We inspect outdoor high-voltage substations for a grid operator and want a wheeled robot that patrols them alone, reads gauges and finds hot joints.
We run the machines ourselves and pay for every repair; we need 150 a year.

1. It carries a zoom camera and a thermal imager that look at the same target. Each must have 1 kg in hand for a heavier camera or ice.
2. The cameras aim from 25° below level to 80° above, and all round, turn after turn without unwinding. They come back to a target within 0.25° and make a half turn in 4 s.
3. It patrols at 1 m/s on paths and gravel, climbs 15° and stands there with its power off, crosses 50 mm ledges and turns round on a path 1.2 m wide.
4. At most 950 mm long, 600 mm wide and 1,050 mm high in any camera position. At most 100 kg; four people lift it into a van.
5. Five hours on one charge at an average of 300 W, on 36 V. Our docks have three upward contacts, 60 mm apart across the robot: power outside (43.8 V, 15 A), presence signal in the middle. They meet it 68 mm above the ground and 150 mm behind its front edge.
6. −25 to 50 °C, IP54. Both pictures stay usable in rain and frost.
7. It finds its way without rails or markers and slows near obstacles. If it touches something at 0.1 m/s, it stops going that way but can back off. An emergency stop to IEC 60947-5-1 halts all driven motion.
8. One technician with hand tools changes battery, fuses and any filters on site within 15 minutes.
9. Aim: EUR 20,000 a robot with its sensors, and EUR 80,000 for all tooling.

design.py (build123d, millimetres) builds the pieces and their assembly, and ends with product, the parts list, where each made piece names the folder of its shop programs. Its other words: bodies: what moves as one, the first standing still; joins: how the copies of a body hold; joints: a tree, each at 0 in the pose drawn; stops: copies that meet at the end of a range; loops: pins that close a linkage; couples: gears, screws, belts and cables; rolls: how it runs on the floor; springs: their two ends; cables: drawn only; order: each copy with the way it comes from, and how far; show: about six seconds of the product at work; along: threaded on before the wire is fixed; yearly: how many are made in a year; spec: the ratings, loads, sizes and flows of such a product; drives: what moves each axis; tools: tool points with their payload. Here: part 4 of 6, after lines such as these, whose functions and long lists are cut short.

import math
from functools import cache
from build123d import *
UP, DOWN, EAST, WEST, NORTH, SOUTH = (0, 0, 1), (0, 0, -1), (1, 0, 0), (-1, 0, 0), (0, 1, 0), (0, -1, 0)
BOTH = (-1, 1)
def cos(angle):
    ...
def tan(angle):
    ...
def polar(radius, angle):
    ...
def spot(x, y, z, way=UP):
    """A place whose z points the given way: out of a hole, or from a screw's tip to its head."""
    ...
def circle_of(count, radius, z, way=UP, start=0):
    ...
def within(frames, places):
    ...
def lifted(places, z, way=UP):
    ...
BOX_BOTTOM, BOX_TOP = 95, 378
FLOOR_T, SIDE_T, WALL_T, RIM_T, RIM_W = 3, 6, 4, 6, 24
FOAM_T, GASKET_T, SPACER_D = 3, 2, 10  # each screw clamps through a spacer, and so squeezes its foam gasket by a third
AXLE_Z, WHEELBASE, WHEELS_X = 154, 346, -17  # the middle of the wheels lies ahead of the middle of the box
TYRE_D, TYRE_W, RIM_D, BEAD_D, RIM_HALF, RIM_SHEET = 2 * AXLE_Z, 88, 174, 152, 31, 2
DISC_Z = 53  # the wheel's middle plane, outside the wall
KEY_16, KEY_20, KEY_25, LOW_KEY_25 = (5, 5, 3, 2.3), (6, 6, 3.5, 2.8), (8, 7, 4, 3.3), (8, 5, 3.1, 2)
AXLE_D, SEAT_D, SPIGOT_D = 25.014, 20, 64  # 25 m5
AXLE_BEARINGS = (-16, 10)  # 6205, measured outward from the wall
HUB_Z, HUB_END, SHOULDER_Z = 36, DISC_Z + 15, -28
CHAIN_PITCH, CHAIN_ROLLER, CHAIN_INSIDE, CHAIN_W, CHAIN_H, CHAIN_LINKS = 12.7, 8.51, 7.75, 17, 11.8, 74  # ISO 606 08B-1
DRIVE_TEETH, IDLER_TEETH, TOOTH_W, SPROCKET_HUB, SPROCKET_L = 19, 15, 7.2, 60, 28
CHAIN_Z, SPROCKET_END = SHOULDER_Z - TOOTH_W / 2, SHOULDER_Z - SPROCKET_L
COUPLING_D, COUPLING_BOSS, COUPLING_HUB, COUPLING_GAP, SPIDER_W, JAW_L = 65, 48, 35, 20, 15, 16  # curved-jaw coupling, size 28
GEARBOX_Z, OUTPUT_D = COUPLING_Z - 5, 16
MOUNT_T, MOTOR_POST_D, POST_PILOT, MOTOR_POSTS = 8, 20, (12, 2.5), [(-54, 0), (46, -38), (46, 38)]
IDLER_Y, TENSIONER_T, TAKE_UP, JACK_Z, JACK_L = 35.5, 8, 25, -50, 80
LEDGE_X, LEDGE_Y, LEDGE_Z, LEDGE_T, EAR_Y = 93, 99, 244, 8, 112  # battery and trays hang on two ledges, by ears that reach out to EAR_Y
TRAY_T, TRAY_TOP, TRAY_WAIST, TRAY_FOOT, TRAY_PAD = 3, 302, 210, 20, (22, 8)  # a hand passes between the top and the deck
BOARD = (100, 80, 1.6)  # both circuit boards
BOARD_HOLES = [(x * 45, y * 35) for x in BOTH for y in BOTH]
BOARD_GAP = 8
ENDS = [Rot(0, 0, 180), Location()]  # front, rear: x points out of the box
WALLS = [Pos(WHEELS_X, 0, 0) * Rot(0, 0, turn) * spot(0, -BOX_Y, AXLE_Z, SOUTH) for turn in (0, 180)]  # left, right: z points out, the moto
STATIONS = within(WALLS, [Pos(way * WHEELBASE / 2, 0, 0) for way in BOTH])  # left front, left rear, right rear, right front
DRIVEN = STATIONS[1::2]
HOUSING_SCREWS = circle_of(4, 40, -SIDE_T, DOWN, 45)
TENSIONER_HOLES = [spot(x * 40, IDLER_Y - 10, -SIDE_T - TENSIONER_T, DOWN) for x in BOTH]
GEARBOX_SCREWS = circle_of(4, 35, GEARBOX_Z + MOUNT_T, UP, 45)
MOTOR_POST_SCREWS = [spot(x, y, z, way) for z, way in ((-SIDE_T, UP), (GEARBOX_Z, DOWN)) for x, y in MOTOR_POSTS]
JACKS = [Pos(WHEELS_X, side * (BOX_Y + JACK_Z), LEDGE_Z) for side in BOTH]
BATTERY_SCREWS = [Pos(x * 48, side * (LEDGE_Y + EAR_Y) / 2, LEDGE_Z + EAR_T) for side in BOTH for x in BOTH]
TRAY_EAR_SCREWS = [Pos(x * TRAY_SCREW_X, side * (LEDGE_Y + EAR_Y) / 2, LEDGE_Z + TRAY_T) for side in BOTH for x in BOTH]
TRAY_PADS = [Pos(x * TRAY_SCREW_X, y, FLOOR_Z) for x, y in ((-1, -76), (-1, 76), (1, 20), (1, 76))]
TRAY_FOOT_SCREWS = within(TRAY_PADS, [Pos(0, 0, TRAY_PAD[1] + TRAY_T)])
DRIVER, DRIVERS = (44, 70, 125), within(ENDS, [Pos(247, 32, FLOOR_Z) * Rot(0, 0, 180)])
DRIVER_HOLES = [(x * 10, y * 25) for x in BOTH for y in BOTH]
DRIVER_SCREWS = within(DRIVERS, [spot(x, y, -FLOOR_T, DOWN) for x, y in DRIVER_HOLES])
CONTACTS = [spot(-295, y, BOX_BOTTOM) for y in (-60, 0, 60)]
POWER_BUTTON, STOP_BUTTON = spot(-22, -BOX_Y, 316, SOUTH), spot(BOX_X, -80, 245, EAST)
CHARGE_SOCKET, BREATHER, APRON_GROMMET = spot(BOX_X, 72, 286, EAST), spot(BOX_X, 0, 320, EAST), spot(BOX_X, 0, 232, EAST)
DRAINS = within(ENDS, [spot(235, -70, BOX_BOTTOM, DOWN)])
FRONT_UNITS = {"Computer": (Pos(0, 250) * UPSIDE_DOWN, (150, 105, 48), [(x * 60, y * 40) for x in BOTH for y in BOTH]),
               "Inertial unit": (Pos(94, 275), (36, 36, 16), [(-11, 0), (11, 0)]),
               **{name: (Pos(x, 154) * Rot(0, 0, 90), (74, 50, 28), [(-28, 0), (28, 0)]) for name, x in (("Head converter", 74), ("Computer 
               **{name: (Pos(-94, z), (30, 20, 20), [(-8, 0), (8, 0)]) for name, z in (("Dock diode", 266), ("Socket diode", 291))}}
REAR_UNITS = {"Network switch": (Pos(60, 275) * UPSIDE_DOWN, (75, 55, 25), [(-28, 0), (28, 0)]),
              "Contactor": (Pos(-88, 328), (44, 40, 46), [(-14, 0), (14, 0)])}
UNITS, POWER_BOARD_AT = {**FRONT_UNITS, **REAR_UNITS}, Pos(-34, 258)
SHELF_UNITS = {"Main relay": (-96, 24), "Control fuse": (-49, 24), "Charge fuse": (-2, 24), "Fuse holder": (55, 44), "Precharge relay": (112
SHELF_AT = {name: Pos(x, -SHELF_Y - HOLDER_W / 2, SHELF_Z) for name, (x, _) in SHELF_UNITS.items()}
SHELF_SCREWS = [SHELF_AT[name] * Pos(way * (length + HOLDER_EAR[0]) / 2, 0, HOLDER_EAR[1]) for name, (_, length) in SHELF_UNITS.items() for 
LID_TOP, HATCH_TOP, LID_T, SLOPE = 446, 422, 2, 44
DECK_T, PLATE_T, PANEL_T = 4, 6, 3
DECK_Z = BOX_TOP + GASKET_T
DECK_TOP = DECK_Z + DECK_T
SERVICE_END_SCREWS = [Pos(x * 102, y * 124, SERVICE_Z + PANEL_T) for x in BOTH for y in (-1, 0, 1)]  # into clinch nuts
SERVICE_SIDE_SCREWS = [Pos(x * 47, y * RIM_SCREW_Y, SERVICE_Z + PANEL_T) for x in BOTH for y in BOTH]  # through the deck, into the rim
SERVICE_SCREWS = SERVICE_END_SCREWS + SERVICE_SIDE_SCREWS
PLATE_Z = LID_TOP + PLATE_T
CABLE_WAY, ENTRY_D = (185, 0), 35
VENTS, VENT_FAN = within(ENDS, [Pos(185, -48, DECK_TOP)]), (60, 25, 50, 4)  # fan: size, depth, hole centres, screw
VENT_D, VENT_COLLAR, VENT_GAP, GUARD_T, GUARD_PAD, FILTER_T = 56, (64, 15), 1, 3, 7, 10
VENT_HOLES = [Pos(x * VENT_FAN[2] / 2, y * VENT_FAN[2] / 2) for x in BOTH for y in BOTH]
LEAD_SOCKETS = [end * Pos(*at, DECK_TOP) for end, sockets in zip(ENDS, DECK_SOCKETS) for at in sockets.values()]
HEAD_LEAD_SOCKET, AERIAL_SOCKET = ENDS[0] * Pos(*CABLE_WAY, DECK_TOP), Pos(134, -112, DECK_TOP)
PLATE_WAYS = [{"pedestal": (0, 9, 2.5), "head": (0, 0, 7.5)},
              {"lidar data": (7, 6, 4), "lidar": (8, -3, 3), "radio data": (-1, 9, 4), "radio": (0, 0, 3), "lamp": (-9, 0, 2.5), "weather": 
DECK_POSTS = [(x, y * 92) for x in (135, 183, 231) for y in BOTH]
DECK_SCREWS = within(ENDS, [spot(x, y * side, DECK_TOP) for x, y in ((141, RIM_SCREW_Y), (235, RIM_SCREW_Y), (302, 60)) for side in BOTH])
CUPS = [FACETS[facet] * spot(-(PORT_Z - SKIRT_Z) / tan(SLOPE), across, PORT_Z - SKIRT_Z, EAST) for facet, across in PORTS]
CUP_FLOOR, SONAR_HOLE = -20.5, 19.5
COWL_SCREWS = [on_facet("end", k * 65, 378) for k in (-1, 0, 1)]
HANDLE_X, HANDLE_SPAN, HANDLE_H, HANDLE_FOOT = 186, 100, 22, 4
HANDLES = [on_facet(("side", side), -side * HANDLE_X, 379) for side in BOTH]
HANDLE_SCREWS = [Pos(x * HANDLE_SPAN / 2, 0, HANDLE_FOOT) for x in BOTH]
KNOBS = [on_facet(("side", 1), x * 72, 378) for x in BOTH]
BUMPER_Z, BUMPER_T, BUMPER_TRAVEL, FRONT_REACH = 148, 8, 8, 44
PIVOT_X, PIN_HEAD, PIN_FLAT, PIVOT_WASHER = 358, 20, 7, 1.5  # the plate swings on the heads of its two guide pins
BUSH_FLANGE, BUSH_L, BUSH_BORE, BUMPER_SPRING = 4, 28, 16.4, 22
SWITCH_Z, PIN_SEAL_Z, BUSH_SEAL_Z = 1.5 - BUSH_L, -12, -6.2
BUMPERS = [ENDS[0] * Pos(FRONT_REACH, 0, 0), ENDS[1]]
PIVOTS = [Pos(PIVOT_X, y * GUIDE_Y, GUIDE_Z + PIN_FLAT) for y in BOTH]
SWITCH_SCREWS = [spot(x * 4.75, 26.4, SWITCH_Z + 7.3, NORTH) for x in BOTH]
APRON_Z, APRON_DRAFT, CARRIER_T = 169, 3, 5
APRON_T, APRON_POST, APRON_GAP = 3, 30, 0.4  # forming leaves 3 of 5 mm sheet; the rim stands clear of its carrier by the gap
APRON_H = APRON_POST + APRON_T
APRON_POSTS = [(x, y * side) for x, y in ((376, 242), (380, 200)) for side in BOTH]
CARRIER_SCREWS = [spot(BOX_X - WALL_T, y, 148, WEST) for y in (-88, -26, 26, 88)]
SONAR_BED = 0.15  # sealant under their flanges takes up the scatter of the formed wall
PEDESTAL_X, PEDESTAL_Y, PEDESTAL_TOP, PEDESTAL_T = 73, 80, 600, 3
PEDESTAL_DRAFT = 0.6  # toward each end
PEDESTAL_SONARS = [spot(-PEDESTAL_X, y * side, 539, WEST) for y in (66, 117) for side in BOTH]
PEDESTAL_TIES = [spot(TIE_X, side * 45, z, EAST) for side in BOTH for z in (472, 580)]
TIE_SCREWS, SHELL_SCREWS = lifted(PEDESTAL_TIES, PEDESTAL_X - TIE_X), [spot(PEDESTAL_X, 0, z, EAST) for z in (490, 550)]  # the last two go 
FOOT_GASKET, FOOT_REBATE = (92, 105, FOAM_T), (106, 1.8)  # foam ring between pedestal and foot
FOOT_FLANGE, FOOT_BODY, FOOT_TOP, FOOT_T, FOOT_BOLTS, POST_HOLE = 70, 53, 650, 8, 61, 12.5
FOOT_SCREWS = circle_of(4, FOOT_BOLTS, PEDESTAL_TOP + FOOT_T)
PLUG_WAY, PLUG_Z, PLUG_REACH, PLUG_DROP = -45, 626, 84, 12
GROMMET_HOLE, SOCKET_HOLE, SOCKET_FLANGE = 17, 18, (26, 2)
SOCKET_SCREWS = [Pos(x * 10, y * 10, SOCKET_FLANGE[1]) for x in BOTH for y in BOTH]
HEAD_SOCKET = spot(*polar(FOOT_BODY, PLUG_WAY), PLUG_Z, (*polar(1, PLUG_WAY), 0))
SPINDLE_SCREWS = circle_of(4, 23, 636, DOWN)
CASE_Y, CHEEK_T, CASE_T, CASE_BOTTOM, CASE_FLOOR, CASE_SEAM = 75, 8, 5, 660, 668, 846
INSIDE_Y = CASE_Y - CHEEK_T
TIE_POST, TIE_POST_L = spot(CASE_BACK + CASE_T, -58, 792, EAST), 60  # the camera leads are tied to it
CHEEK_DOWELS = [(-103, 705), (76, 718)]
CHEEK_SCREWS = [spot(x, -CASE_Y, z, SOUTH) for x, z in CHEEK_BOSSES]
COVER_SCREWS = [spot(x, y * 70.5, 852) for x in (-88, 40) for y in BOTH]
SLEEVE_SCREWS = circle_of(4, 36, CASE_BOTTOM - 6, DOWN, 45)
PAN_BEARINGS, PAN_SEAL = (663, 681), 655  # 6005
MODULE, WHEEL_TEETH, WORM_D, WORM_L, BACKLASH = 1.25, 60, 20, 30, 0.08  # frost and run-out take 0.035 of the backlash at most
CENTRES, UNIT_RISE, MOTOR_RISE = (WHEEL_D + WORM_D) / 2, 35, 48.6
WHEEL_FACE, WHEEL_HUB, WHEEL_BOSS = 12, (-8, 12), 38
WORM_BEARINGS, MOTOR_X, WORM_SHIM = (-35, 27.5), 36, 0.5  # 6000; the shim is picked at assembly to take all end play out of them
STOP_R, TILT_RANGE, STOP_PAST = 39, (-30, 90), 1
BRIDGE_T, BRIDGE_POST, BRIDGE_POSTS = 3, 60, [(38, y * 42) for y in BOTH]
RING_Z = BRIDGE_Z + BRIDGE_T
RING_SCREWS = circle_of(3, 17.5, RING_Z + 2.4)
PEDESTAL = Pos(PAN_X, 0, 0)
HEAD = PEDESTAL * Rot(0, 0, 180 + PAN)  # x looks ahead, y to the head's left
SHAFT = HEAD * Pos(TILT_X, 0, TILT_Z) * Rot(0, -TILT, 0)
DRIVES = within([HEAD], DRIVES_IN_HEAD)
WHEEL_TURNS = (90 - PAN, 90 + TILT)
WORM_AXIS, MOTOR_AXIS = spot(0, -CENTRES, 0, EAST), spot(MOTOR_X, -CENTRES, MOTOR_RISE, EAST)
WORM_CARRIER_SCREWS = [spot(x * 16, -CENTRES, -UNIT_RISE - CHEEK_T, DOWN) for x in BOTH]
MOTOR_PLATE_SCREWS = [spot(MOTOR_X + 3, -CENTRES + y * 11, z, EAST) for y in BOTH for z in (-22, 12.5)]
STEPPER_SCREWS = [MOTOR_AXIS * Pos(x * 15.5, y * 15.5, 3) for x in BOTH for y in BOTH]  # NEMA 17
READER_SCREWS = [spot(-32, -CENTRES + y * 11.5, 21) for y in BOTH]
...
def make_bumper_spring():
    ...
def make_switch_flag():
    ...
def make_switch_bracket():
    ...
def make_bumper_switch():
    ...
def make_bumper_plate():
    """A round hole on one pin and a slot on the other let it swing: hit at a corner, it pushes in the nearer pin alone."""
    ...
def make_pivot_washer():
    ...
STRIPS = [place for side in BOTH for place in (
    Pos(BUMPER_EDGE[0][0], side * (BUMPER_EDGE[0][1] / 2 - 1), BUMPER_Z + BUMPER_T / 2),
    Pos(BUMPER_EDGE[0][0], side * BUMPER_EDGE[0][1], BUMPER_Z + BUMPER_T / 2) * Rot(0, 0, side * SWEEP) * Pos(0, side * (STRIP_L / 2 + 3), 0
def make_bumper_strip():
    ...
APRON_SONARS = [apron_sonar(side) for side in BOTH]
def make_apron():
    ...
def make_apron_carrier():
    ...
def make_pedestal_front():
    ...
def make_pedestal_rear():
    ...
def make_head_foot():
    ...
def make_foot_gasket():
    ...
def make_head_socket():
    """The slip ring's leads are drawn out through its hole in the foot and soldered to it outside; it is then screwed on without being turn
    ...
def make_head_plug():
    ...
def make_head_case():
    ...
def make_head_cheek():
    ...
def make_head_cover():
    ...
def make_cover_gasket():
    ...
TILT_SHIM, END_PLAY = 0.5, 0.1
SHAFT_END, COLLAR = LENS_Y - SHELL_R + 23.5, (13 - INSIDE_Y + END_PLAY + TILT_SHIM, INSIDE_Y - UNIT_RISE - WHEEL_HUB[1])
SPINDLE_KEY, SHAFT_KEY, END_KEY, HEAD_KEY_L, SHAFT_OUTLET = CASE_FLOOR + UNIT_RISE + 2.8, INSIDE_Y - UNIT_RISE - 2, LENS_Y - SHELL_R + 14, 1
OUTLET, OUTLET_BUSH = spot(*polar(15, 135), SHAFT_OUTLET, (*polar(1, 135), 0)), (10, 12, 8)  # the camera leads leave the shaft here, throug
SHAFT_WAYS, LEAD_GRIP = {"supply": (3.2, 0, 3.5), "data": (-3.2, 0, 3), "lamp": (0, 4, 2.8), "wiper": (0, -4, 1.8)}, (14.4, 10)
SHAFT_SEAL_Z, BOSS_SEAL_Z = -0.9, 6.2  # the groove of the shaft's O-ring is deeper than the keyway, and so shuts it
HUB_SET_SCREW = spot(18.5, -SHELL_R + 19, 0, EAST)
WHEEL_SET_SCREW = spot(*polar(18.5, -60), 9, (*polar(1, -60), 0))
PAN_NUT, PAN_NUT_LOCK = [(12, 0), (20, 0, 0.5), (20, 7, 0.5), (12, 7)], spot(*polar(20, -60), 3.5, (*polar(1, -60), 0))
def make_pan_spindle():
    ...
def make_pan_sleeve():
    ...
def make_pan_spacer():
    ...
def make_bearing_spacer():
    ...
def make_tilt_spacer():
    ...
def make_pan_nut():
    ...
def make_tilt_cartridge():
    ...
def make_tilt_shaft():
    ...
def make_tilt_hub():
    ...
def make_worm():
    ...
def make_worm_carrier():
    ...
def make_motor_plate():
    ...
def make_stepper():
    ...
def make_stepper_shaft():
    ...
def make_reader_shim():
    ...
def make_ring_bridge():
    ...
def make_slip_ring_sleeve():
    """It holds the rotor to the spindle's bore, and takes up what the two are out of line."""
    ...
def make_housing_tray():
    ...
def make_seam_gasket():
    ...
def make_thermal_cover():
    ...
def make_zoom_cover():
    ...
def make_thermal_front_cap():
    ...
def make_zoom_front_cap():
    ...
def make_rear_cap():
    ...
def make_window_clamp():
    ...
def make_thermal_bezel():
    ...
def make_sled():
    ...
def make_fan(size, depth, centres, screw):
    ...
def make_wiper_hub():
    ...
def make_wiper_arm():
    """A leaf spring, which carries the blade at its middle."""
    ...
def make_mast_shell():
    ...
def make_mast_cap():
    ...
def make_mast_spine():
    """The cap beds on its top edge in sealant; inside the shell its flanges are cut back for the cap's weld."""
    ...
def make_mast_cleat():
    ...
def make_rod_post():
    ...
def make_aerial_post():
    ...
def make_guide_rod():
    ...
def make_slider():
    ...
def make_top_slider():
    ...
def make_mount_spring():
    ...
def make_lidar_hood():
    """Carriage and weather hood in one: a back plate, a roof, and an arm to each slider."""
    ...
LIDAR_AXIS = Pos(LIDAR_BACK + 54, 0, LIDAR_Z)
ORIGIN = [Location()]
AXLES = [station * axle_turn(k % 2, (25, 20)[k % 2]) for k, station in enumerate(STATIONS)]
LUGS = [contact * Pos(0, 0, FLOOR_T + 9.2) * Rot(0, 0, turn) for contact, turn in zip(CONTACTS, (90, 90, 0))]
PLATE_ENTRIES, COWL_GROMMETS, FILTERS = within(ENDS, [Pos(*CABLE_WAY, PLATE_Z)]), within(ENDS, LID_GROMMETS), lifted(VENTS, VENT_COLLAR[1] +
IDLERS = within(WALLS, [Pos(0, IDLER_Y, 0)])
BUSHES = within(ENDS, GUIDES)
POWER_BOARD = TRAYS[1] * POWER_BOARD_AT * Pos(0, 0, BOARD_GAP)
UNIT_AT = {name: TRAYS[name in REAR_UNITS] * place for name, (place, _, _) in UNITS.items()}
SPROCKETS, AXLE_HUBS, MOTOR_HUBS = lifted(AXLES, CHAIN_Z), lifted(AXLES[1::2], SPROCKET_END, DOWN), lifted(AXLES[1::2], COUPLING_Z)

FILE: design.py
SONARS = within(ENDS, lifted(CUPS, CUP_FLOOR)) + within(ENDS[:1], lifted(APRON_SONARS, SONAR_BED)) + within([PEDESTAL], PEDESTAL_SONARS)
SPINDLE_AT = PEDESTAL * Rot(0, 0, 180)
PAN_NUT_AT = SPINDLE_AT * Pos(0, 0, CASE_FLOOR + UNIT_RISE + WHEEL_HUB[1])
SHAFT_AT = SHAFT * spot(0, 0, 0, NORTH) * Rot(0, 0, 90)
WORM_WHEELS = [drive * Rot(0, 0, turn) for drive, turn in zip(DRIVES, WHEEL_TURNS)]
WORM_AXES, MOTOR_AXES, CARTRIDGES = within(DRIVES, [WORM_AXIS]), within(DRIVES, [MOTOR_AXIS]), within([HEAD], CHEEKS)
WORM_PULLEYS = within(WORM_AXES, [Pos(0, 0, MOTOR_X + 5) * Rot(0, 0, mesh_angle(HEAD_WHEELS, HEAD_BELT_TEETH, 0))])
MOTOR_PULLEYS = within(MOTOR_AXES, [Pos(0, 0, 5) * Rot(0, 0, mesh_angle(HEAD_WHEELS, HEAD_BELT_TEETH, 1))])
HUBS, PANES = within(SHELLS, [TILT_HUB]), within(HOUSINGS, [spot(SHELL_L, 0, 0, EAST)])
WIPER_AT = HOUSINGS[1] * WIPER
AERIAL = AERIAL_POST * spot(0, POST_W / 2, AERIAL_REACH, NORTH)
BEARINGS = {"Axle bearing": ("6205", (25, 52, 15), [station * Pos(0, 0, z) for station in STATIONS for z in AXLE_BEARINGS]),
            "Idler bearing": ("6201", (12, 32, 10), lifted(IDLERS, IDLER_Z)),
            "Pan bearing": ("6005", (25, 47, 12), [HEAD * Pos(0, 0, z) for z in PAN_BEARINGS]),
            "Tilt bearing": ("6005", (25, 47, 12), lifted(CARTRIDGES, -13)),
            "Worm bearing": ("6000", (10, 26, 8), [axis * Pos(0, 0, z) for axis in WORM_AXES for z in WORM_BEARINGS])}

SCREWS = {
    "Axle housing screw": ("ISO4762 M6x16", within(STATIONS[::2], HOUSING_SCREWS)),
    "Mount ring screw": ("ISO4762 M6x25", within(DRIVEN, lifted(HOUSING_SCREWS, MOUNT_T))),
    "Wheel bolt": ("ISO4017 M8x12", within(AXLES, WHEEL_BOLTS)),
    "Sprocket set screw": ("ISO4026 M6x12", within(SPROCKETS, lifted([SPROCKET_SET], (SEAT_D - SPROCKET_HUB) / 2 + 12))),
    "Axle hub set screw": ("ISO4026 M6x12", within(AXLE_HUBS, lifted([AXLE_HUB_SET], (SEAT_D - COUPLING_BOSS) / 2 + 12))),
    "Motor hub set screw": ("ISO4026 M6x12", within(MOTOR_HUBS, lifted([MOTOR_HUB_SET], (OUTPUT_D - COUPLING_BOSS) / 2 + 12))),
    "Gearbox screw": ("ISO4762 M5x16", within(DRIVEN, GEARBOX_SCREWS)),
    "Motor post screw": ("ISO10642 M8x25", within(DRIVEN, MOTOR_POST_SCREWS)),
    "Tensioner screw": ("ISO4762 M6x16", within(WALLS, lifted(TENSIONER_HOLES, 1.6))),
    "Jack screw": ("ISO4017 M8x80", lifted(JACKS, AXLE_Z + IDLER_Y + STUD_D / 2 + JACK_L - LEDGE_Z)),
    "Battery screw": ("ISO4762 M5x12", BATTERY_SCREWS),
    "Tray ear screw": ("ISO4762 M5x10", TRAY_EAR_SCREWS),
    "Tray foot screw": ("ISO7380 M5x10", TRAY_FOOT_SCREWS),
    **{name: ("ISO7380 M4x10", [UNIT_AT[unit] * spot(x, y, -TRAY_T, DOWN) for unit, (_, _, holes) in units.items() for x, y in holes])
       for name, units in (("Front unit screw", FRONT_UNITS), ("Rear unit screw", REAR_UNITS))},
    "Driver screw": ("ISO7380 M4x10", DRIVER_SCREWS),
    "Shelf screw": ("ISO7380 M4x10", SHELF_SCREWS),
    "Power board screw": ("ISO7380 M3x6", [POWER_BOARD * spot(x, y, z, way) for z, way in ((-BOARD_GAP - TRAY_T, DOWN), (BOARD[2], UP)) for x, y in BOARD_HOLES]),
    "Deck screw": ("ISO7380 M5x12", DECK_SCREWS),
    "Service lid screw": ("ISO7380 M5x12", SERVICE_END_SCREWS),
    "Service rim screw": ("ISO7380 M5x20", SERVICE_SIDE_SCREWS),
    "Deck post screw": ("ISO7380 M5x12", within(ENDS, [spot(x, y, DECK_Z, DOWN) for x, y in DECK_POSTS])),
    "Foot plate screw": ("ISO10642 M5x16", within(ENDS, [Pos(x, y, PLATE_Z) for x, y in DECK_POSTS])),
    "Cowl screw": ("ISO7380 M4x8", within(ENDS, COWL_SCREWS)),
    "Handle screw": ("ISO7380 M5x16", within(within(ENDS, HANDLES), HANDLE_SCREWS)),
    "Vent screw": ("ISO4762 M4x35", lifted(within(VENTS, VENT_HOLES), -DECK_T - VENT_FAN[1], DOWN)),
    "Filter screw": ("ISO10642 M4x10", lifted(within(FILTERS, VENT_HOLES), GUARD_T)),
    "Flag screw": ("ISO4762 M5x10", lifted(BUSHES, -BUSH_L - 2, DOWN)),
    "Switch screw": ("ISO4762 M2x10", within(BUSHES, SWITCH_SCREWS)),
    "Apron carrier screw": ("ISO4762 M5x10", within(ENDS[:1], CARRIER_SCREWS)),
    "Apron post screw": ("ISO10642 M4x12", [ENDS[0] * spot(x, y, APRON_Z - CARRIER_T, DOWN) for x, y in APRON_POSTS]),
    "Apron screw": ("ISO7380 M4x10", [ENDS[0] * Pos(x, y, APRON_Z + APRON_H) for x, y in APRON_POSTS]),
    "Pedestal post screw": ("ISO10642 M6x16", within(ENDS[:1], PEDESTAL_POST_SCREWS)),
    "Pedestal screw": ("ISO7380 M4x16", within([PEDESTAL], TIE_SCREWS + SHELL_SCREWS)),
    "Head socket screw": ("ISO7380 M3x6", within([PEDESTAL * HEAD_SOCKET], SOCKET_SCREWS)),
    "Head foot screw": ("ISO4762 M6x20", within([PEDESTAL], FOOT_SCREWS)),
    "Spindle screw": ("ISO4762 M5x12", within([PEDESTAL], SPINDLE_SCREWS)),
    "Sleeve screw": ("ISO7380 M5x12", within([HEAD], SLEEVE_SCREWS)),
    "Cheek screw": ("ISO10642 M4x16", within([HEAD], CHEEK_SCREWS)),
    "Head cover screw": ("ISO4762 M3x12", within([HEAD], COVER_SCREWS)),
    "Cartridge screw": ("ISO10642 M3x16", within(CARTRIDGES, CARTRIDGE_SCREWS)),
    "Worm carrier screw": ("ISO7380 M5x16", within(DRIVES, WORM_CARRIER_SCREWS)),
    "Motor plate screw": ("ISO4762 M3x8", within(DRIVES, MOTOR_PLATE_SCREWS)),
    "Stepper screw": ("ISO4762 M3x6", within(DRIVES, STEPPER_SCREWS)),
    "Reader screw": ("ISO4762 M3x8", within(DRIVES, READER_SCREWS)),
    "Worm pulley set screw": ("ISO4026 M3x4", within(WORM_PULLEYS, [spot(8, 0, 3.5, EAST)])),
    "Motor pulley set screw": ("ISO4026 M3x4", within(MOTOR_PULLEYS, [spot(6.5, 0, 3.5, EAST)])),
    "Wheel set screw": ("ISO4026 M4x6", within(WORM_WHEELS, [WHEEL_SET_SCREW])),
    "Pan nut set screw": ("ISO4026 M4x8", [PAN_NUT_AT * PAN_NUT_LOCK]),
    "Bridge post screw": ("ISO10642 M4x16", [HEAD * spot(x, y, CASE_BOTTOM, DOWN) for x, y in BRIDGE_POSTS]),
    "Bridge screw": ("ISO7380 M4x8", [HEAD * Pos(x, y, RING_Z) for x, y in BRIDGE_POSTS]),
    "Slip ring screw": ("ISO7380 M3x6", within([HEAD], RING_SCREWS)),
    "Head board post screw": ("ISO7380 M3x8", [HEAD * HEAD_BOARD * spot(x, y, -BOARD_GAP - CASE_T, DOWN) for x, y in BOARD_HOLES]),
    "Head board screw": ("ISO7380 M3x6", [HEAD * HEAD_BOARD * Pos(x, y, BOARD[2]) for x, y in BOARD_HOLES]),
    "Tie post screw": ("ISO7380 M3x12", lifted([HEAD * TIE_POST], -CASE_T, DOWN)),
    "Tilt hub screw": ("ISO10642 M4x12", within(SHELLS, HUB_SCREWS)),
    "Tilt hub set screw": ("ISO4026 M5x6", within(SHELLS, [HUB_SET_SCREW])),
    "Front cap screw": ("ISO10642 M4x20", within(HOUSINGS, FRONT_SCREWS)),
    "Rear cap screw": ("ISO10642 M4x25", within(HOUSINGS, REAR_SCREWS)),
    "Window clamp screw": ("ISO7380 M3x6", within(HOUSINGS, CLAMP_SCREWS)),
    "Sled screw": ("ISO7380 M3x8", within(HOUSINGS, SLED_SCREWS)),
    "Camera screw": ("ISO7380 M3x6", within(HOUSINGS, CAMERA_SCREWS)),
    "Fan screw": ("ISO4762 M3x16", within(HOUSINGS, FAN_SCREWS)),
    "Lamp screw": ("ISO4762 M4x12", within(HOUSINGS[1:], LAMP_SCREWS)),
    "Wiper set screw": ("ISO4026 M3x4", [WIPER_AT * spot(0, -5.5, 4, SOUTH)]),
    "Wiper arm screw": ("ISO4762 M2x5", within([WIPER_AT], LEAF_SCREWS)),
    "Mast screw": ("ISO7380 M4x8", MAST_SCREWS),
    "Cleat side screw": ("ISO7380 M4x12", CLEAT_SIDE_SCREWS),
    "Cleat screw": ("ISO10642 M6x16", CLEAT_SCREWS),
    "Rod post screw": ("ISO7380 M5x10", lifted(ROD_POSTS, -SPINE_T, DOWN)),
    "Rod set screw": ("ISO4026 M5x6", lifted(ROD_POSTS, ROD_Y - SPINE_Y + ROD_D / 2 + 6)),
    "Slider screw": ("ISO4762 M3x16", within(SLIDERS, SLIDER_SCREWS) + within(TOP_SLIDERS, TOP_SLIDER_SCREWS)),
    "Lidar screw": ("ISO7380 M4x10", LIDAR_SCREWS),
    "Lidar stop screw": ("ISO4762 M5x12", [LIDAR_STOP]),
    "Radio screw": ("ISO7380 M4x10", RADIO_SCREWS),
    "Radio case screw": ("ISO7380 M3x6", RADIO_CASE_SCREWS),
    "Aerial post screw": ("ISO7380 M5x12", lifted([AERIAL_POST], -SPINE_T, DOWN)),
    "Weather sensor screw": ("ISO7380 M4x10", WEATHER_SCREWS)}

AT = {
    **dict.fromkeys(("Floor", "Left side plate", "Right side plate", "Rear wall", "Rim frame", "Rim gasket", "Fuse shelf", "Battery", "Battery plug", "Power tray", "Deck", "Service lid", "Service gasket", "Hatch", "Mast plate",
                     "Mast shell", "Mast cap", "Mast spine", "Lidar hood", "Lidar body", "Radio", "Weather sensor"), ORIGIN),
    **dict.fromkeys(("Front wall", "Apron", "Apron carrier", "Pedestal plate", "Computer tray"), ENDS[:1]),
    **dict.fromkeys(("Bulkhead", "Cowl"), ENDS),
    **{name: places for name, (_, places) in SCREWS.items()},
    **{f"{name} {ring}": places for name, (_, _, places) in BEARINGS.items() for ring in ("inner", "outer")},
    **{name: [place] for name, place in {**UNIT_AT, **SHELF_AT}.items()},
    "Axle housing": STATIONS, "Spigot seal": lifted(STATIONS, -SIDE_T / 2), "Axle seal": lifted(STATIONS, 33, DOWN), "Axle circlip": lifted(STATIONS, -18.1), "Idle axle": AXLES[::2], "Drive axle": AXLES[1::2],
    "Hub key": within(AXLES, [key_place(SEAT_D, KEY_20, HUB_KEY[0])]), "Sprocket key": within(AXLES, [key_place(SEAT_D, KEY_20, SPROCKET_KEY[0])]), "Coupling key": within(AXLES[1::2], [key_place(SEAT_D, KEY_20, COUPLING_KEY[0])]),
    "Wheel hub": AXLES, "Axle washer": lifted(AXLES, HUB_END), "Axle nut": lifted(AXLES, HUB_END + 5), "Tyre": lifted(AXLES, DISC_Z),
    "Rim half": within(AXLES, [spot(0, 0, DISC_Z - RIM_SHEET, DOWN), Pos(0, 0, DISC_Z + RIM_SHEET)]),
    "Drive sprocket": SPROCKETS, "Drive chain": lifted(WALLS, CHAIN_Z), "Axle coupling hub": AXLE_HUBS, "Motor coupling hub": MOTOR_HUBS,
    "Coupling spider": lifted(MOTOR_HUBS, COUPLING_HUB + (COUPLING_GAP - SPIDER_W) / 2), "Drive motor": lifted(DRIVEN, GEARBOX_Z), "Drive output": lifted(AXLES[1::2], GEARBOX_Z),
    "Mount ring": DRIVEN, "Gearbox plate": DRIVEN, "Motor post": within(DRIVEN, [Pos(x, y, GEARBOX_Z + MOUNT_T - POST_PILOT[1]) for x, y in MOTOR_POSTS]),
    "Tensioner plate": WALLS, "Tensioner stud": IDLERS, "Tensioner washer": within(WALLS, TENSIONER_HOLES), "Jack nut": JACKS, "Idler circlip": lifted(IDLERS, IDLER_Z - 1.1),
    "Idler sprocket": within(IDLERS, [Pos(0, 0, CHAIN_Z) * Rot(0, 0, mesh_angle(DRIVE_WHEELS, CHAIN_LINKS, 1))]),
    "Gasket spacer": lifted(SERVICE_SCREWS, -PANEL_T - GASKET_T) + [Pos(p.position.X, p.position.Y, BOX_TOP) for p in DECK_SCREWS + SERVICE_SIDE_SCREWS],
    "Service lid nut": lifted(SERVICE_END_SCREWS, -PANEL_T - GASKET_T - DECK_T, DOWN), "Knob nut": lifted(within(ENDS, KNOBS), -LID_T - DECK_T, DOWN),
    "Handle nut": lifted(within(within(ENDS, HANDLES), HANDLE_SCREWS), -HANDLE_FOOT - LID_T - DECK_T, DOWN),
    "Vent fan": lifted(VENTS[:1], -DECK_T - VENT_FAN[1]) + lifted(VENTS[1:], -DECK_T, DOWN), "Vent collar": VENTS, "Vent gasket": lifted(VENTS, VENT_COLLAR[1]), "Vent filter": FILTERS, "Filter cover": FILTERS,
    "Deck socket": LEAD_SOCKETS, "Deck plug": LEAD_SOCKETS, "Head lead socket": [HEAD_LEAD_SOCKET], "Head lead plug": [HEAD_LEAD_SOCKET], "Coax socket": [AERIAL_SOCKET], "Coax plug": [AERIAL_SOCKET], "Drain plug": DRAINS,
    "Ledge": [Pos(0, 0, 2 * LEDGE_Z - LEDGE_T) * Rot(180, 0, 0), Location()], "Tray pad": TRAY_PADS, "Servo driver": DRIVERS,
    "Power board": [POWER_BOARD], "Power board standoff": [POWER_BOARD * Pos(x, y, -BOARD_GAP) for x, y in BOARD_HOLES],
    "Contact block": CONTACTS, "Contact washer": CONTACTS, "Charge contact": CONTACTS, "Contact nut": lifted(CONTACTS, FLOOR_T + 4) + lifted(LUGS, 1), "Contact lug": LUGS,
    "Stop button": [STOP_BUTTON], "Stop button head": [STOP_BUTTON], "Stop contacts": [STOP_BUTTON], "Stop button nut": lifted([STOP_BUTTON], -WALL_T, DOWN),
    "Power button": [POWER_BUTTON], "Power button cap": [POWER_BUTTON], "Power button nut": lifted([POWER_BUTTON], -SIDE_T, DOWN),
    "Charge socket": [CHARGE_SOCKET], "Charge socket nut": lifted([CHARGE_SOCKET], -WALL_T, DOWN), "Breather": [BREATHER], "Breather nut": lifted([BREATHER], -WALL_T, DOWN),
    "Deck post": within(ENDS, [Pos(x, y, DECK_TOP) for x, y in DECK_POSTS]), "Front cable entry": PLATE_ENTRIES[:1], "Rear cable entry": PLATE_ENTRIES[1:],
    "Sonar cup": within(ENDS, CUPS), "Sonar": SONARS, "Sonar face": SONARS, "Handle": within(ENDS, HANDLES), "Hatch knob": within(ENDS, KNOBS),
    "Cowl grommet": COWL_GROMMETS[:2] + COWL_GROMMETS[3:], "Aerial grommet": COWL_GROMMETS[2:3],
    "Wall cable entry": [ENDS[0] * APRON_GROMMET], "Mast grommet": [LIDAR_GROMMET], "Lidar stop nut": lifted([LIDAR_STOP], -SPINE_T, DOWN),
    "Pedestal grommet": [PEDESTAL * Pos(*polar(PLUG_REACH, PLUG_WAY), PEDESTAL_TOP - PLUG_REACH * cos(PLUG_WAY) * tan(PEDESTAL_DRAFT))], "Pin seal": lifted(BUSHES, PIN_SEAL_Z),
    "Bush seal": lifted(BUSHES, BUSH_SEAL_Z), "Contact block seal": lifted(CONTACTS, BLOCK_SEAL_Z), "Contact stud seal": lifted(CONTACTS, STUD_SEAL_Z),
    "Guide bush": BUSHES, "Guide bush nut": lifted(BUSHES, -BUSH_FLANGE - WALL_T - 2, DOWN), "Front guide pin": BUSHES[:2], "Rear guide pin": BUSHES[2:], "Bumper spring": BUSHES,
    "Switch flag": BUSHES, "Switch bracket": BUSHES, "Bumper switch": BUSHES, "Bumper plate": BUMPERS, "Bumper strip": within(BUMPERS, STRIPS),
    "Pivot screw": within(BUMPERS, PIVOTS), "Pivot washer": within(BUMPERS, PIVOTS + lifted(PIVOTS, PIVOT_WASHER + BUMPER_T)),
    "Apron standoff": [ENDS[0] * Pos(x, y, APRON_Z) for x, y in APRON_POSTS],
    "Pedestal post": within([PEDESTAL], circle_of(4, FOOT_BOLTS, PLATE_Z)), "Pedestal front": [PEDESTAL], "Pedestal rear": [PEDESTAL], "Head foot": [PEDESTAL],
    "Pedestal tie": within([PEDESTAL], PEDESTAL_TIES), "Foot gasket": lifted([PEDESTAL], PEDESTAL_TOP + FOOT_REBATE[1] - FOOT_GASKET[2]), "Head socket": [PEDESTAL * HEAD_SOCKET], "Head plug": [PEDESTAL * HEAD_SOCKET],
    **dict.fromkeys(("Head case", "Head cheek", "Head cover", "Cover gasket", "Pan sleeve", "Ring bridge", "Slip ring stator"), [HEAD]),
    "Pan spindle": [SPINDLE_AT], "Slip ring rotor": [SPINDLE_AT], "Slip ring sleeve": [SPINDLE_AT], "Pan key": [SPINDLE_AT * key_place(25, KEY_25, SPINDLE_KEY)], "Pan spacer": lifted([SPINDLE_AT], PAN_BEARINGS[1] + 12),
    "Pan nut": [PAN_NUT_AT], "Bearing spacer": lifted([SPINDLE_AT], PAN_BEARINGS[0] + 12), "Pan seal": lifted([HEAD], PAN_SEAL), "Tie post": [HEAD * TIE_POST],
    "Cheek dowel": [HEAD * spot(x, -CASE_Y, z, NORTH) for x, z in CHEEK_DOWELS], "Bridge standoff": [HEAD * Pos(x, y, CASE_FLOOR) for x, y in BRIDGE_POSTS],
    "Tilt cartridge": CARTRIDGES, "Tilt seal": lifted(CARTRIDGES, 7, DOWN), "Tilt shaft": [SHAFT_AT], "Outlet bush": lifted([SHAFT_AT * OUTLET], -OUTLET_BUSH[2]), "Tilt shim": lifted([SHAFT_AT], COLLAR[0] - TILT_SHIM),
    "Tilt key": [SHAFT_AT * key_place(25, KEY_25, SHAFT_KEY)], "Tilt hub key": [SHAFT_AT * key_place(25, LOW_KEY_25, z) for z in (END_KEY, -END_KEY)],
    **{f"{name} lead grip": [SHAFT * Pos(0, side * (SHAFT_END - 1 - LEAD_GRIP[1] / 2), 0)] for name, side in (("Thermal", 1), ("Zoom", -1))},
    "Tilt spacer": lifted([SHAFT_AT], INSIDE_Y - UNIT_RISE - WHEEL_HUB[0]), "Tilt hub": HUBS, "Stop dowel": [HUBS[1] * Pos(-STOP_R, 0, -10)],
    "Hub shaft seal": lifted(HUBS, SHAFT_SEAL_Z), "Hub boss seal": lifted(HUBS, BOSS_SEAL_Z), "Seam gasket": within(SHELLS, SEAMS),
    "Worm wheel": WORM_WHEELS, "Code ring": lifted(WORM_WHEELS, WHEEL_FACE / 2), "Worm shim": lifted(WORM_AXES, MOTOR_X - WORM_SHIM),
    "Worm": [axis * Rot(0, 0, -WHEEL_TEETH * turn) for axis, turn in zip(WORM_AXES, WHEEL_TURNS)], "Worm carrier": DRIVES, "Motor plate": DRIVES, "Encoder reader": DRIVES, "Reader shim": DRIVES,
    "Stepper": MOTOR_AXES, "Stepper shaft": MOTOR_AXES, "Worm pulley": WORM_PULLEYS, "Motor pulley": MOTOR_PULLEYS, "Head belt": lifted(WORM_AXES, MOTOR_X + 16.5),
    "Head board": [HEAD * HEAD_BOARD], "Head board standoff": [HEAD * HEAD_BOARD * Pos(x, y, -BOARD_GAP) for x, y in BOARD_HOLES],
    "Housing tray": SHELLS, "Thermal cover": SHELLS[:1], "Zoom cover": SHELLS[1:], "Thermal front cap": HOUSINGS[:1], "Zoom front cap": HOUSINGS[1:],
    "Rear cap": HOUSINGS, "Window clamp": HOUSINGS, "Sled": HOUSINGS, "Thermal camera": HOUSINGS[:1], "Zoom camera": HOUSINGS[1:], "Lamp": HOUSINGS[1:], "Lamp gland": [HOUSINGS[1] * LAMP_GLAND],
    "Window seal": lifted(PANES, PANE_T + SEAL_DEEP / 2), "Thermal bezel": PANES[:1], "Germanium window": PANES[:1], "Glass window": PANES[1:], "Window heater": lifted(PANES, -1),
    "Fan nut": lifted(within(HOUSINGS, FAN_SCREWS), -12, DOWN), "Fan": within(HOUSINGS, [spot(FAN_X, 0, FAN_Z, EAST)]), "Heater": within(HOUSINGS, [Pos(-65, 0, SLED_Z + 2)]), "Desiccant": within(HOUSINGS, [Pos(-31, 0, SLED_Z + 2)]),
    "Wiper motor": [WIPER_AT], "Wiper shaft": [WIPER_AT], "Wiper hub": [WIPER_AT], "Wiper arm": [WIPER_AT], "Wiper blade": [WIPER_AT], "Lamp lens": [HOUSINGS[1] * spot(LAMP_X[1] - 5, 0, LAMP_Z, EAST)],
    "Wiper stop pin": lifted(within([WIPER_AT], WIPER_PINS), -WIPER_PIN[1] / 2), "Park switch": lifted([WIPER_AT * PARK_SWITCH], -CAP_T), "Park magnet": [WIPER_AT * Pos(-PARK_R, 0, WIPER_HUB[0])],
    "Mast cleat": [Pos(sum(CLEAT_X) / 2, 0, 0) * end * Pos(-sum(CLEAT_X) / 2, 0, 0) for end in ENDS], "Rod post": ROD_POSTS, "Slider": SLIDERS, "Top slider": TOP_SLIDERS,
    "Guide rod": [Pos(ROD_X, side * ROD_Y, SLIDER_Z) for side in BOTH],
    "Mount spring": [Pos(ROD_X, side * ROD_Y, z) for side in BOTH for z in (SLIDER_Z - SLIDER[2] / 2 - MOUNT_SPRING, SLIDER_Z + SLIDER[2] / 2)],

    "Lidar head": [LIDAR_AXIS], "Mast lamp": [MAST_LAMP], "Mast lamp nut": lifted([MAST_LAMP], -MAST_T, DOWN), "Aerial post": [AERIAL_POST], "Aerial": [AERIAL], "Aerial plug": lifted([AERIAL], -POST_W)}


def placed(name, piece):
    return [place * piece for place in AT[name]]


def screws(name):
    standard, size = SCREWS[name][0].split(" M")
    make = {"ISO4762": make_cap_screw, "ISO7380": make_button_screw, "ISO10642": make_sunk_screw, "ISO4026": make_set_screw, "ISO4017": make_hex_bolt}[standard]
    return placed(name, make(*map(int, size.split("x"))))


if __name__ == "__main__":
    assembly = Compound(children=[
        *placed("Floor", make_floor()),  # Floor
        *placed("Left side plate", make_left_side_plate()),  # Left side plate
        *placed("Right side plate", make_right_side_plate()),  # Right side plate
        *placed("Front wall", make_front_wall()),  # Front wall
        *placed("Rear wall", make_rear_wall()),  # Rear wall
        *placed("Rim frame", make_rim_frame()),  # Rim frame
        *placed("Rim gasket", make_rim_gasket()),  # Rim gasket
        *placed("Ledge", make_ledge()),  # Ledge
        *placed("Fuse shelf", make_fuse_shelf()),  # Fuse shelf
        *placed("Tray pad", make_tray_pad()),  # Tray pad
        *placed("Gasket spacer", make_gasket_spacer()),  # Gasket spacer
        *placed("Axle housing", make_axle_housing()),  # Axle housing
        *placed("Spigot seal", make_o_ring(61, 2)),  # Spigot seal
        *placed("Drive axle", make_drive_axle()),  # Drive axle
        *placed("Idle axle", make_idle_axle()),  # Idle axle
        *placed("Wheel hub", make_wheel_hub()),  # Wheel hub
        *placed("Rim half", make_rim_half()),  # Rim half
        *placed("Mount ring", make_mount_ring()),  # Mount ring
        *placed("Motor post", make_motor_post()),  # Motor post
        *placed("Gearbox plate", make_gearbox_plate()),  # Gearbox plate
        *placed("Tensioner plate", make_tensioner_plate()),  # Tensioner plate
        *placed("Tensioner stud", make_tensioner_stud()),  # Tensioner stud
        *placed("Computer tray", make_computer_tray()),  # Computer tray
        *placed("Power tray", make_power_tray()),  # Power tray
        *placed("Power board", make_power_board()),  # Power board
        *placed("Head board", make_head_board()),  # Head board
        *placed("Contact block", make_contact_block()),  # Contact block
        *placed("Contact washer", make_contact_washer()),  # Contact washer
        *placed("Charge contact", make_charge_contact()),  # Charge contact
        *placed("Deck", make_deck()),  # Deck
        *placed("Deck post", make_deck_post()),  # Deck post
        *placed("Bulkhead", make_bulkhead()),  # Bulkhead
        *placed("Service lid", make_service_lid()),  # Service lid
        *placed("Service gasket", make_service_gasket()),  # Service gasket
        *placed("Vent collar", make_vent_collar()),  # Vent collar
        *placed("Vent gasket", make_vent_gasket()),  # Vent gasket
        *placed("Cowl", make_cowl()),  # Cowl
        *placed("Hatch", make_hatch()),  # Hatch
        *placed("Sonar cup", make_sonar_cup()),  # Sonar cup
        *placed("Pedestal plate", make_pedestal_plate()),  # Pedestal plate
        *placed("Mast plate", make_mast_plate()),  # Mast plate
        *placed("Guide bush", make_guide_bush()),  # Guide bush
        *placed("Front guide pin", make_front_guide_pin()),  # Front guide pin
        *placed("Rear guide pin", make_rear_guide_pin()),  # Rear guide pin
        *placed("Bumper spring", make_bumper_spring()),  # Bumper spring
        *placed("Switch flag", make_switch_flag()),  # Switch flag
        *placed("Switch bracket", make_switch_bracket()),  # Switch bracket
        *placed("Bumper plate", make_bumper_plate()),  # Bumper plate
        *placed("Pivot washer", make_pivot_washer()),  # Pivot washer
        *placed("Bumper strip", make_bumper_strip()),  # Bumper strip
        *placed("Apron", make_apron()),  # Apron
        *placed("Apron carrier", make_apron_carrier()),  # Apron carrier
        *placed("Pedestal post", make_pedestal_post()),  # Pedestal post
        *placed("Pedestal front", make_pedestal_front()),  # Pedestal front
        *placed("Pedestal rear", make_pedestal_rear()),  # Pedestal rear
        *placed("Head foot", make_head_foot()),  # Head foot
        *placed("Foot gasket", make_foot_gasket()),  # Foot gasket
        *placed("Head case", make_head_case()),  # Head case
        *placed("Head cheek", make_head_cheek()),  # Head cheek
        *placed("Head cover", make_head_cover()),  # Head cover
        *placed("Cover gasket", make_cover_gasket()),  # Cover gasket
        *placed("Pan spindle", make_pan_spindle()),  # Pan spindle
        *placed("Pan nut", make_pan_nut()),  # Pan nut
        *placed("Pan sleeve", make_pan_sleeve()),  # Pan sleeve
        *placed("Pan spacer", make_pan_spacer()),  # Pan spacer
        *placed("Bearing spacer", make_bearing_spacer()),  # Bearing spacer
        *placed("Tilt spacer", make_tilt_spacer()),  # Tilt spacer
        *placed("Tilt cartridge", make_tilt_cartridge()),  # Tilt cartridge
        *placed("Tilt shaft", make_tilt_shaft()),  # Tilt shaft
        *placed("Outlet bush", make_ring(*OUTLET_BUSH)),  # Outlet bush
        *placed("Tilt hub", make_tilt_hub()),  # Tilt hub
        *placed("Worm", make_worm()),  # Worm
        *placed("Worm carrier", make_worm_carrier()),  # Worm carrier
        *placed("Motor plate", make_motor_plate()),  # Motor plate
        *placed("Reader shim", make_reader_shim()),  # Reader shim
        *placed("Ring bridge", make_ring_bridge()),  # Ring bridge
        *placed("Housing tray", make_housing_tray()),  # Housing tray
        *placed("Seam gasket", make_seam_gasket()),  # Seam gasket
        *placed("Thermal cover", make_thermal_cover()),  # Thermal cover
        *placed("Zoom cover", make_zoom_cover()),  # Zoom cover
        *placed("Thermal front cap", make_thermal_front_cap()),  # Thermal front cap
        *placed("Zoom front cap", make_zoom_front_cap()),  # Zoom front cap
        *placed("Rear cap", make_rear_cap()),  # Rear cap
        *placed("Window clamp", make_window_clamp()),  # Window clamp
        *placed("Thermal bezel", make_thermal_bezel()),  # Thermal bezel
        *placed("Sled", make_sled()),  # Sled
        *placed("Wiper hub", make_wiper_hub()),  # Wiper hub
        *placed("Wiper arm", make_wiper_arm()),  # Wiper arm
        *placed("Mast shell", make_mast_shell()),  # Mast shell
        *placed("Mast cap", make_mast_cap()),  # Mast cap
        *placed("Mast spine", make_mast_spine()),  # Mast spine
        *placed("Mast cleat", make_mast_cleat()),  # Mast cleat
        *placed("Rod post", make_rod_post()),  # Rod post
        *placed("Aerial post", make_aerial_post()),  # Aerial post
        *placed("Guide rod", make_guide_rod()),  # Guide rod
        *placed("Slider", make_slider()),  # Slider
        *placed("Top slider", make_top_slider()),  # Top slider
        *placed("Mount spring", make_mount_spring()),  # Mount spring
        *placed("Lidar hood", make_lidar_hood()),  # Lidar hood
        *screws("Axle housing screw"),  # Axle housing screw
        *screws("Mount ring screw"),  # Mount ring screw
        *screws("Wheel bolt"),  # Wheel bolt
        *screws("Sprocket set screw"),  # Sprocket set screw
        *screws("Axle hub set screw"),  # Axle hub set screw
        *screws("Motor hub set screw"),  # Motor hub set screw
        *screws("Gearbox screw"),  # Gearbox screw
        *screws("Motor post screw"),  # Motor post screw
        *screws("Tensioner screw"),  # Tensioner screw
        *screws("Jack screw"),  # Jack screw
        *screws("Battery screw"),  # Battery screw
        *screws("Tray ear screw"),  # Tray ear screw
        *screws("Tray foot screw"),  # Tray foot screw
        *screws("Front unit screw"),  # Front unit screw
        *screws("Rear unit screw"),  # Rear unit screw
        *screws("Driver screw"),  # Driver screw
        *screws("Shelf screw"),  # Shelf screw
        *screws("Power board screw"),  # Power board screw
        *screws("Deck screw"),  # Deck screw
        *screws("Service lid screw"),  # Service lid screw
        *screws("Service rim screw"),  # Service rim screw
        *screws("Deck post screw"),  # Deck post screw
        *screws("Foot plate screw"),  # Foot plate screw
        *screws("Cowl screw"),  # Cowl screw
        *screws("Handle screw"),  # Handle screw
        *screws("Vent screw"),  # Vent screw
        *screws("Filter screw"),  # Filter screw
        *screws("Flag screw"),  # Flag screw
        *screws("Switch screw"),  # Switch screw
        *screws("Apron carrier screw"),  # Apron carrier screw
        *screws("Apron post screw"),  # Apron post screw
        *screws("Apron screw"),  # Apron screw
        *screws("Pedestal post screw"),  # Pedestal post screw
        *screws("Pedestal screw"),  # Pedestal screw
        *screws("Head socket screw"),  # Head socket screw
        *screws("Head foot screw"),  # Head foot screw
        *screws("Spindle screw"),  # Spindle screw
        *screws("Sleeve screw"),  # Sleeve screw
        *screws("Cheek screw"),  # Cheek screw
        *screws("Head cover screw"),  # Head cover screw
        *screws("Cartridge screw"),  # Cartridge screw
        *screws("Worm carrier screw"),  # Worm carrier screw
        *screws("Motor plate screw"),  # Motor plate screw
        *screws("Stepper screw"),  # Stepper screw
        *screws("Reader screw"),  # Reader screw
        *screws("Wheel set screw"),  # Wheel set screw
        *screws("Worm pulley set screw"),  # Worm pulley set screw
        *screws("Motor pulley set screw"),  # Motor pulley set screw
        *screws("Pan nut set screw"),  # Pan nut set screw
        *screws("Bridge post screw"),  # Bridge post screw
        *screws("Bridge screw"),  # Bridge screw
        *screws("Slip ring screw"),  # Slip ring screw
        *screws("Head board post screw"),  # Head board post screw
        *screws("Head board screw"),  # Head board screw
        *screws("Tie post screw"),  # Tie post screw
        *screws("Tilt hub screw"),  # Tilt hub screw
        *screws("Tilt hub set screw"),  # Tilt hub set screw
        *screws("Front cap screw"),  # Front cap screw
        *screws("Rear cap screw"),  # Rear cap screw
        *screws("Window clamp screw"),  # Window clamp screw
        *screws("Sled screw"),  # Sled screw
        *screws("Camera screw"),  # Camera screw
        *screws("Fan screw"),  # Fan screw
        *screws("Lamp screw"),  # Lamp screw
        *screws("Wiper set screw"),  # Wiper set screw
        *screws("Wiper arm screw"),  # Wiper arm screw
        *screws("Mast screw"),  # Mast screw
        *screws("Cleat side screw"),  # Cleat side screw
        *screws("Cleat screw"),  # Cleat screw
        *screws("Rod post screw"),  # Rod post screw
        *screws("Rod set screw"),  # Rod set screw
        *screws("Slider screw"),  # Slider screw
        *screws("Lidar screw"),  # Lidar screw
        *screws("Lidar stop screw"),  # Lidar stop screw
        *screws("Radio screw"),  # Radio screw
        *screws("Radio case screw"),  # Radio case screw
        *screws("Aerial post screw"),  # Aerial post screw
        *screws("Weather sensor screw"),  # Weather sensor screw
        *placed("Axle bearing inner", make_inner_ring(*BEARINGS["Axle bearing"][1])),  # Axle bearing inner
        *placed("Axle bearing outer", make_outer_ring(*BEARINGS["Axle bearing"][1])),  # Axle bearing outer
        *placed("Idler bearing inner", make_inner_ring(*BEARINGS["Idler bearing"][1])),  # Idler bearing inner
        *placed("Idler bearing outer", make_outer_ring(*BEARINGS["Idler bearing"][1])),  # Idler bearing outer
        *placed("Pan bearing inner", make_inner_ring(*BEARINGS["Pan bearing"][1])),  # Pan bearing inner
        *placed("Pan bearing outer", make_outer_ring(*BEARINGS["Pan bearing"][1])),  # Pan bearing outer
        *placed("Tilt bearing inner", make_inner_ring(*BEARINGS["Tilt bearing"][1])),  # Tilt bearing inner
        *placed("Tilt bearing outer", make_outer_ring(*BEARINGS["Tilt bearing"][1])),  # Tilt bearing outer
        *placed("Worm bearing inner", make_inner_ring(*BEARINGS["Worm bearing"][1])),  # Worm bearing inner
        *placed("Worm bearing outer", make_outer_ring(*BEARINGS["Worm bearing"][1])),  # Worm bearing outer
        *placed("Axle washer", make_ring(13, 35, 5)),  # Axle washer
        *placed("Axle nut", make_lock_nut(12, 18, 10.8, 3.6)),  # Axle nut
        *placed("Guide bush nut", make_nut(16, 24, 8)),  # Guide bush nut
        *placed("Contact nut", make_nut(6, 10, 5.2)),  # Contact nut
        *placed("Mast lamp nut", make_nut(8, 13, 4)),  # Mast lamp nut
        *placed("Cheek dowel", make_dowel(4, 16)),  # Cheek dowel
        *placed("Stop dowel", make_dowel(5, 10)),  # Stop dowel
        *placed("Wiper stop pin", make_dowel(*WIPER_PIN)),  # Wiper stop pin
        *placed("Pivot screw", make_shoulder_screw()),  # Pivot screw
        *placed("Tensioner washer", make_ring(6.4, 12, 1.6)),  # Tensioner washer
        *placed("Jack nut", make_nut(8, 13, 6.8)),  # Jack nut
        *placed("Worm shim", make_ring(19, 25.9, WORM_SHIM)),  # Worm shim
        *placed("Tilt shim", make_ring(25.1, 31, TILT_SHIM)),  # Tilt shim
        *placed("Fan nut", make_nut(3, 5.5, 2.4)),  # Fan nut
        *placed("Window seal", make_o_ring(73, 1.5)),  # Window seal
        *placed("Hub shaft seal", make_o_ring(25, 4)),  # Hub shaft seal
        *placed("Hub boss seal", make_o_ring(35.5, 1.5)),  # Hub boss seal
        *placed("Pin seal", make_o_ring(7.5, 1.5)),  # Pin seal
        *placed("Lidar stop nut", make_lock_nut(5, 8, 4.7, 1.5)),  # Lidar stop nut
        *placed("Bush seal", make_o_ring(14, 1.5)),  # Bush seal
        *placed("Contact block seal", make_o_ring(12.5, 1)),  # Contact block seal
        *placed("Contact stud seal", make_o_ring(4.5, 1)),  # Contact stud seal
        *placed("Handle nut", make_clinch_nut(5)),  # Handle nut
        *placed("Service lid nut", make_clinch_nut(5)),  # Service lid nut
        *placed("Knob nut", make_clinch_nut(6)),  # Knob nut
        *placed("Contact lug", make_contact_lug()),  # Contact lug
        *placed("Slip ring sleeve", make_slip_ring_sleeve()),  # Slip ring sleeve
        *placed("Axle seal", make_lip_seal(25, 40)),  # Axle seal
        *placed("Tilt seal", make_lip_seal(25, 40)),  # Tilt seal
        *placed("Pan seal", make_lip_seal(30, 47)),  # Pan seal
        *placed("Axle circlip", make_circlip(46, 55, 2)),  # Axle circlip
        *placed("Idler circlip", make_circlip(11.5, 15.5, 1)),  # Idler circlip
        *placed("Hub key", make_key(KEY_20, HUB_KEY[1])),  # Hub key
        *placed("Sprocket key", make_key(KEY_20, SPROCKET_KEY[1])),  # Sprocket key
        *placed("Coupling key", make_key(KEY_20, COUPLING_KEY[1])),  # Coupling key
        *placed("Pan key", make_key(KEY_25, HEAD_KEY_L)),  # Pan key
        *placed("Tilt key", make_key(KEY_25, HEAD_KEY_L)),  # Tilt key
        *placed("Tilt hub key", make_key(LOW_KEY_25, HEAD_KEY_L)),  # Tilt hub key
        *placed("Tyre", make_tyre()),  # Tyre
        *placed("Drive sprocket", make_drive_sprocket()),  # Drive sprocket
        *placed("Idler sprocket", make_idler_sprocket()),  # Idler sprocket
        *placed("Drive chain", make_drive_chain()),  # Drive chain
        *placed("Axle coupling hub", make_coupling_hub(SEAT_D, KEY_20, AXLE_HUB_SET)),  # Axle coupling hub
        *placed("Motor coupling hub", make_coupling_hub(OUTPUT_D, KEY_16, MOTOR_HUB_SET)),  # Motor coupling hub
        *placed("Coupling spider", make_coupling_spider()),  # Coupling spider
        *placed("Drive motor", make_drive_motor()),  # Drive motor
        *placed("Drive output", make_drive_output()),  # Drive output
        *placed("Battery", make_battery()),  # Battery
        *placed("Battery plug", make_battery_plug()),  # Battery plug
        *placed("Servo driver", make_unit(DRIVER, DRIVER_HOLES, fins=4, sockets=2)),  # Servo driver
        *placed("Computer", make_unit(*UNITS["Computer"][1:], fins=14, sockets=7, rows=2)),  # Computer
        *placed("Network switch", make_unit(*UNITS["Network switch"][1:], sockets=5)),  # Network switch
        *placed("Inertial unit", make_unit(*UNITS["Inertial unit"][1:])),  # Inertial unit
        *placed("Head converter", make_unit(*UNITS["Head converter"][1:], fins=8)),  # Head converter
        *placed("Computer converter", make_unit(*UNITS["Computer converter"][1:], fins=8)),  # Computer converter
        *placed("Contactor", make_unit(*UNITS["Contactor"][1:], studs=10)),  # Contactor
        *placed("Fuse holder", make_holder(SHELF_UNITS["Fuse holder"][1])),  # Fuse holder
        *placed("Control fuse", make_holder(SHELF_UNITS["Control fuse"][1])),  # Control fuse
        *placed("Charge fuse", make_holder(SHELF_UNITS["Charge fuse"][1])),  # Charge fuse
        *placed("Main relay", make_holder(SHELF_UNITS["Main relay"][1])),  # Main relay
        *placed("Precharge relay", make_holder(SHELF_UNITS["Precharge relay"][1])),  # Precharge relay
        *placed("Precharge resistor", make_holder(SHELF_UNITS["Precharge resistor"][1])),  # Precharge resistor
        *placed("Dock diode", make_unit(*UNITS["Dock diode"][1:], studs=8)),  # Dock diode
        *placed("Socket diode", make_unit(*UNITS["Socket diode"][1:], studs=8)),  # Socket diode
        *placed("Vent fan", make_fan(*VENT_FAN)),  # Vent fan
        *placed("Vent filter", make_vent_filter()),  # Vent filter
        *placed("Filter cover", make_filter_cover()),  # Filter cover
        *placed("Deck socket", make_deck_socket()),  # Deck socket
        *placed("Deck plug", make_angled_plug()),  # Deck plug
        *placed("Head lead socket", make_deck_socket()),  # Head lead socket
        *placed("Head lead plug", make_straight_plug()),  # Head lead plug
        *placed("Coax socket", make_deck_socket()),  # Coax socket
        *placed("Coax plug", make_angled_plug()),  # Coax plug
        *placed("Drain plug", make_drain()),  # Drain plug
        *placed("Power board standoff", make_standoff(3, 5.5, BOARD_GAP)),  # Power board standoff
        *placed("Head board standoff", make_standoff(3, 5.5, BOARD_GAP)),  # Head board standoff
        *placed("Apron standoff", make_standoff(4, 7, APRON_POST)),  # Apron standoff
        *placed("Bridge standoff", make_standoff(4, 7, BRIDGE_POST)),  # Bridge standoff
        *placed("Pedestal tie", make_pedestal_tie()),  # Pedestal tie
        *placed("Tie post", make_standoff(3, 5.5, TIE_POST_L)),  # Tie post
        *placed("Stop button", make_stop_button()),  # Stop button
        *placed("Stop button head", make_stop_head()),  # Stop button head
        *placed("Stop contacts", make_stop_contacts()),  # Stop contacts
        *placed("Stop button nut", make_nut(22, 27, 3)),  # Stop button nut
        *placed("Power button", make_power_button()),  # Power button
        *placed("Power button cap", make_power_cap()),  # Power button cap
        *placed("Power button nut", make_nut(30, 36, 4)),  # Power button nut
        *placed("Charge socket", make_charge_socket()),  # Charge socket
        *placed("Charge socket nut", make_nut(20, 24, 3)),  # Charge socket nut
        *placed("Breather", make_breather()),  # Breather
        *placed("Breather nut", make_nut(12, 15, 2.8)),  # Breather nut
        *placed("Sonar", make_sonar_body()),  # Sonar
        *placed("Sonar face", make_sonar_face()),  # Sonar face
        *placed("Handle", make_handle()),  # Handle
        *placed("Hatch knob", make_knob()),  # Hatch knob
        *placed("Front cable entry", make_grommet(ENTRY_D, PLATE_T, *PLATE_WAYS[0].values())),  # Front cable entry
        *placed("Rear cable entry", make_grommet(ENTRY_D, PLATE_T, *PLATE_WAYS[1].values())),  # Rear cable entry
        *placed("Wall cable entry", make_grommet(12, WALL_T, (-2, 0, 2.5), (2, 0, 2.5))),  # Wall cable entry
        *placed("Cowl grommet", make_grommet(12, LID_T)),  # Cowl grommet
        *placed("Aerial grommet", make_grommet(12, LID_T, (0, 0, 3))),  # Aerial grommet
        *placed("Pedestal grommet", make_grommet(GROMMET_HOLE, PEDESTAL_T, PLATE_WAYS[0]["head"])),  # Pedestal grommet
        *placed("Mast grommet", make_grommet(12, SPINE_T, *LIDAR_WAYS.values())),  # Mast grommet
        *placed("Bumper switch", make_bumper_switch()),  # Bumper switch
        *placed("Head socket", make_head_socket()),  # Head socket
        *placed("Head plug", make_head_plug()),  # Head plug
        *placed("Stepper", make_stepper()),  # Stepper
        *placed("Stepper shaft", make_stepper_shaft()),  # Stepper shaft
        *placed("Worm pulley", make_head_pulley(HEAD_TEETH[0], 8, 18, 28)),  # Worm pulley
        *placed("Motor pulley", make_head_pulley(HEAD_TEETH[1], 5, 16, 16)),  # Motor pulley
        *placed("Head belt", make_belt(HEAD_WHEELS, HEAD_BELT_TEETH, GT2, 6)),  # Head belt
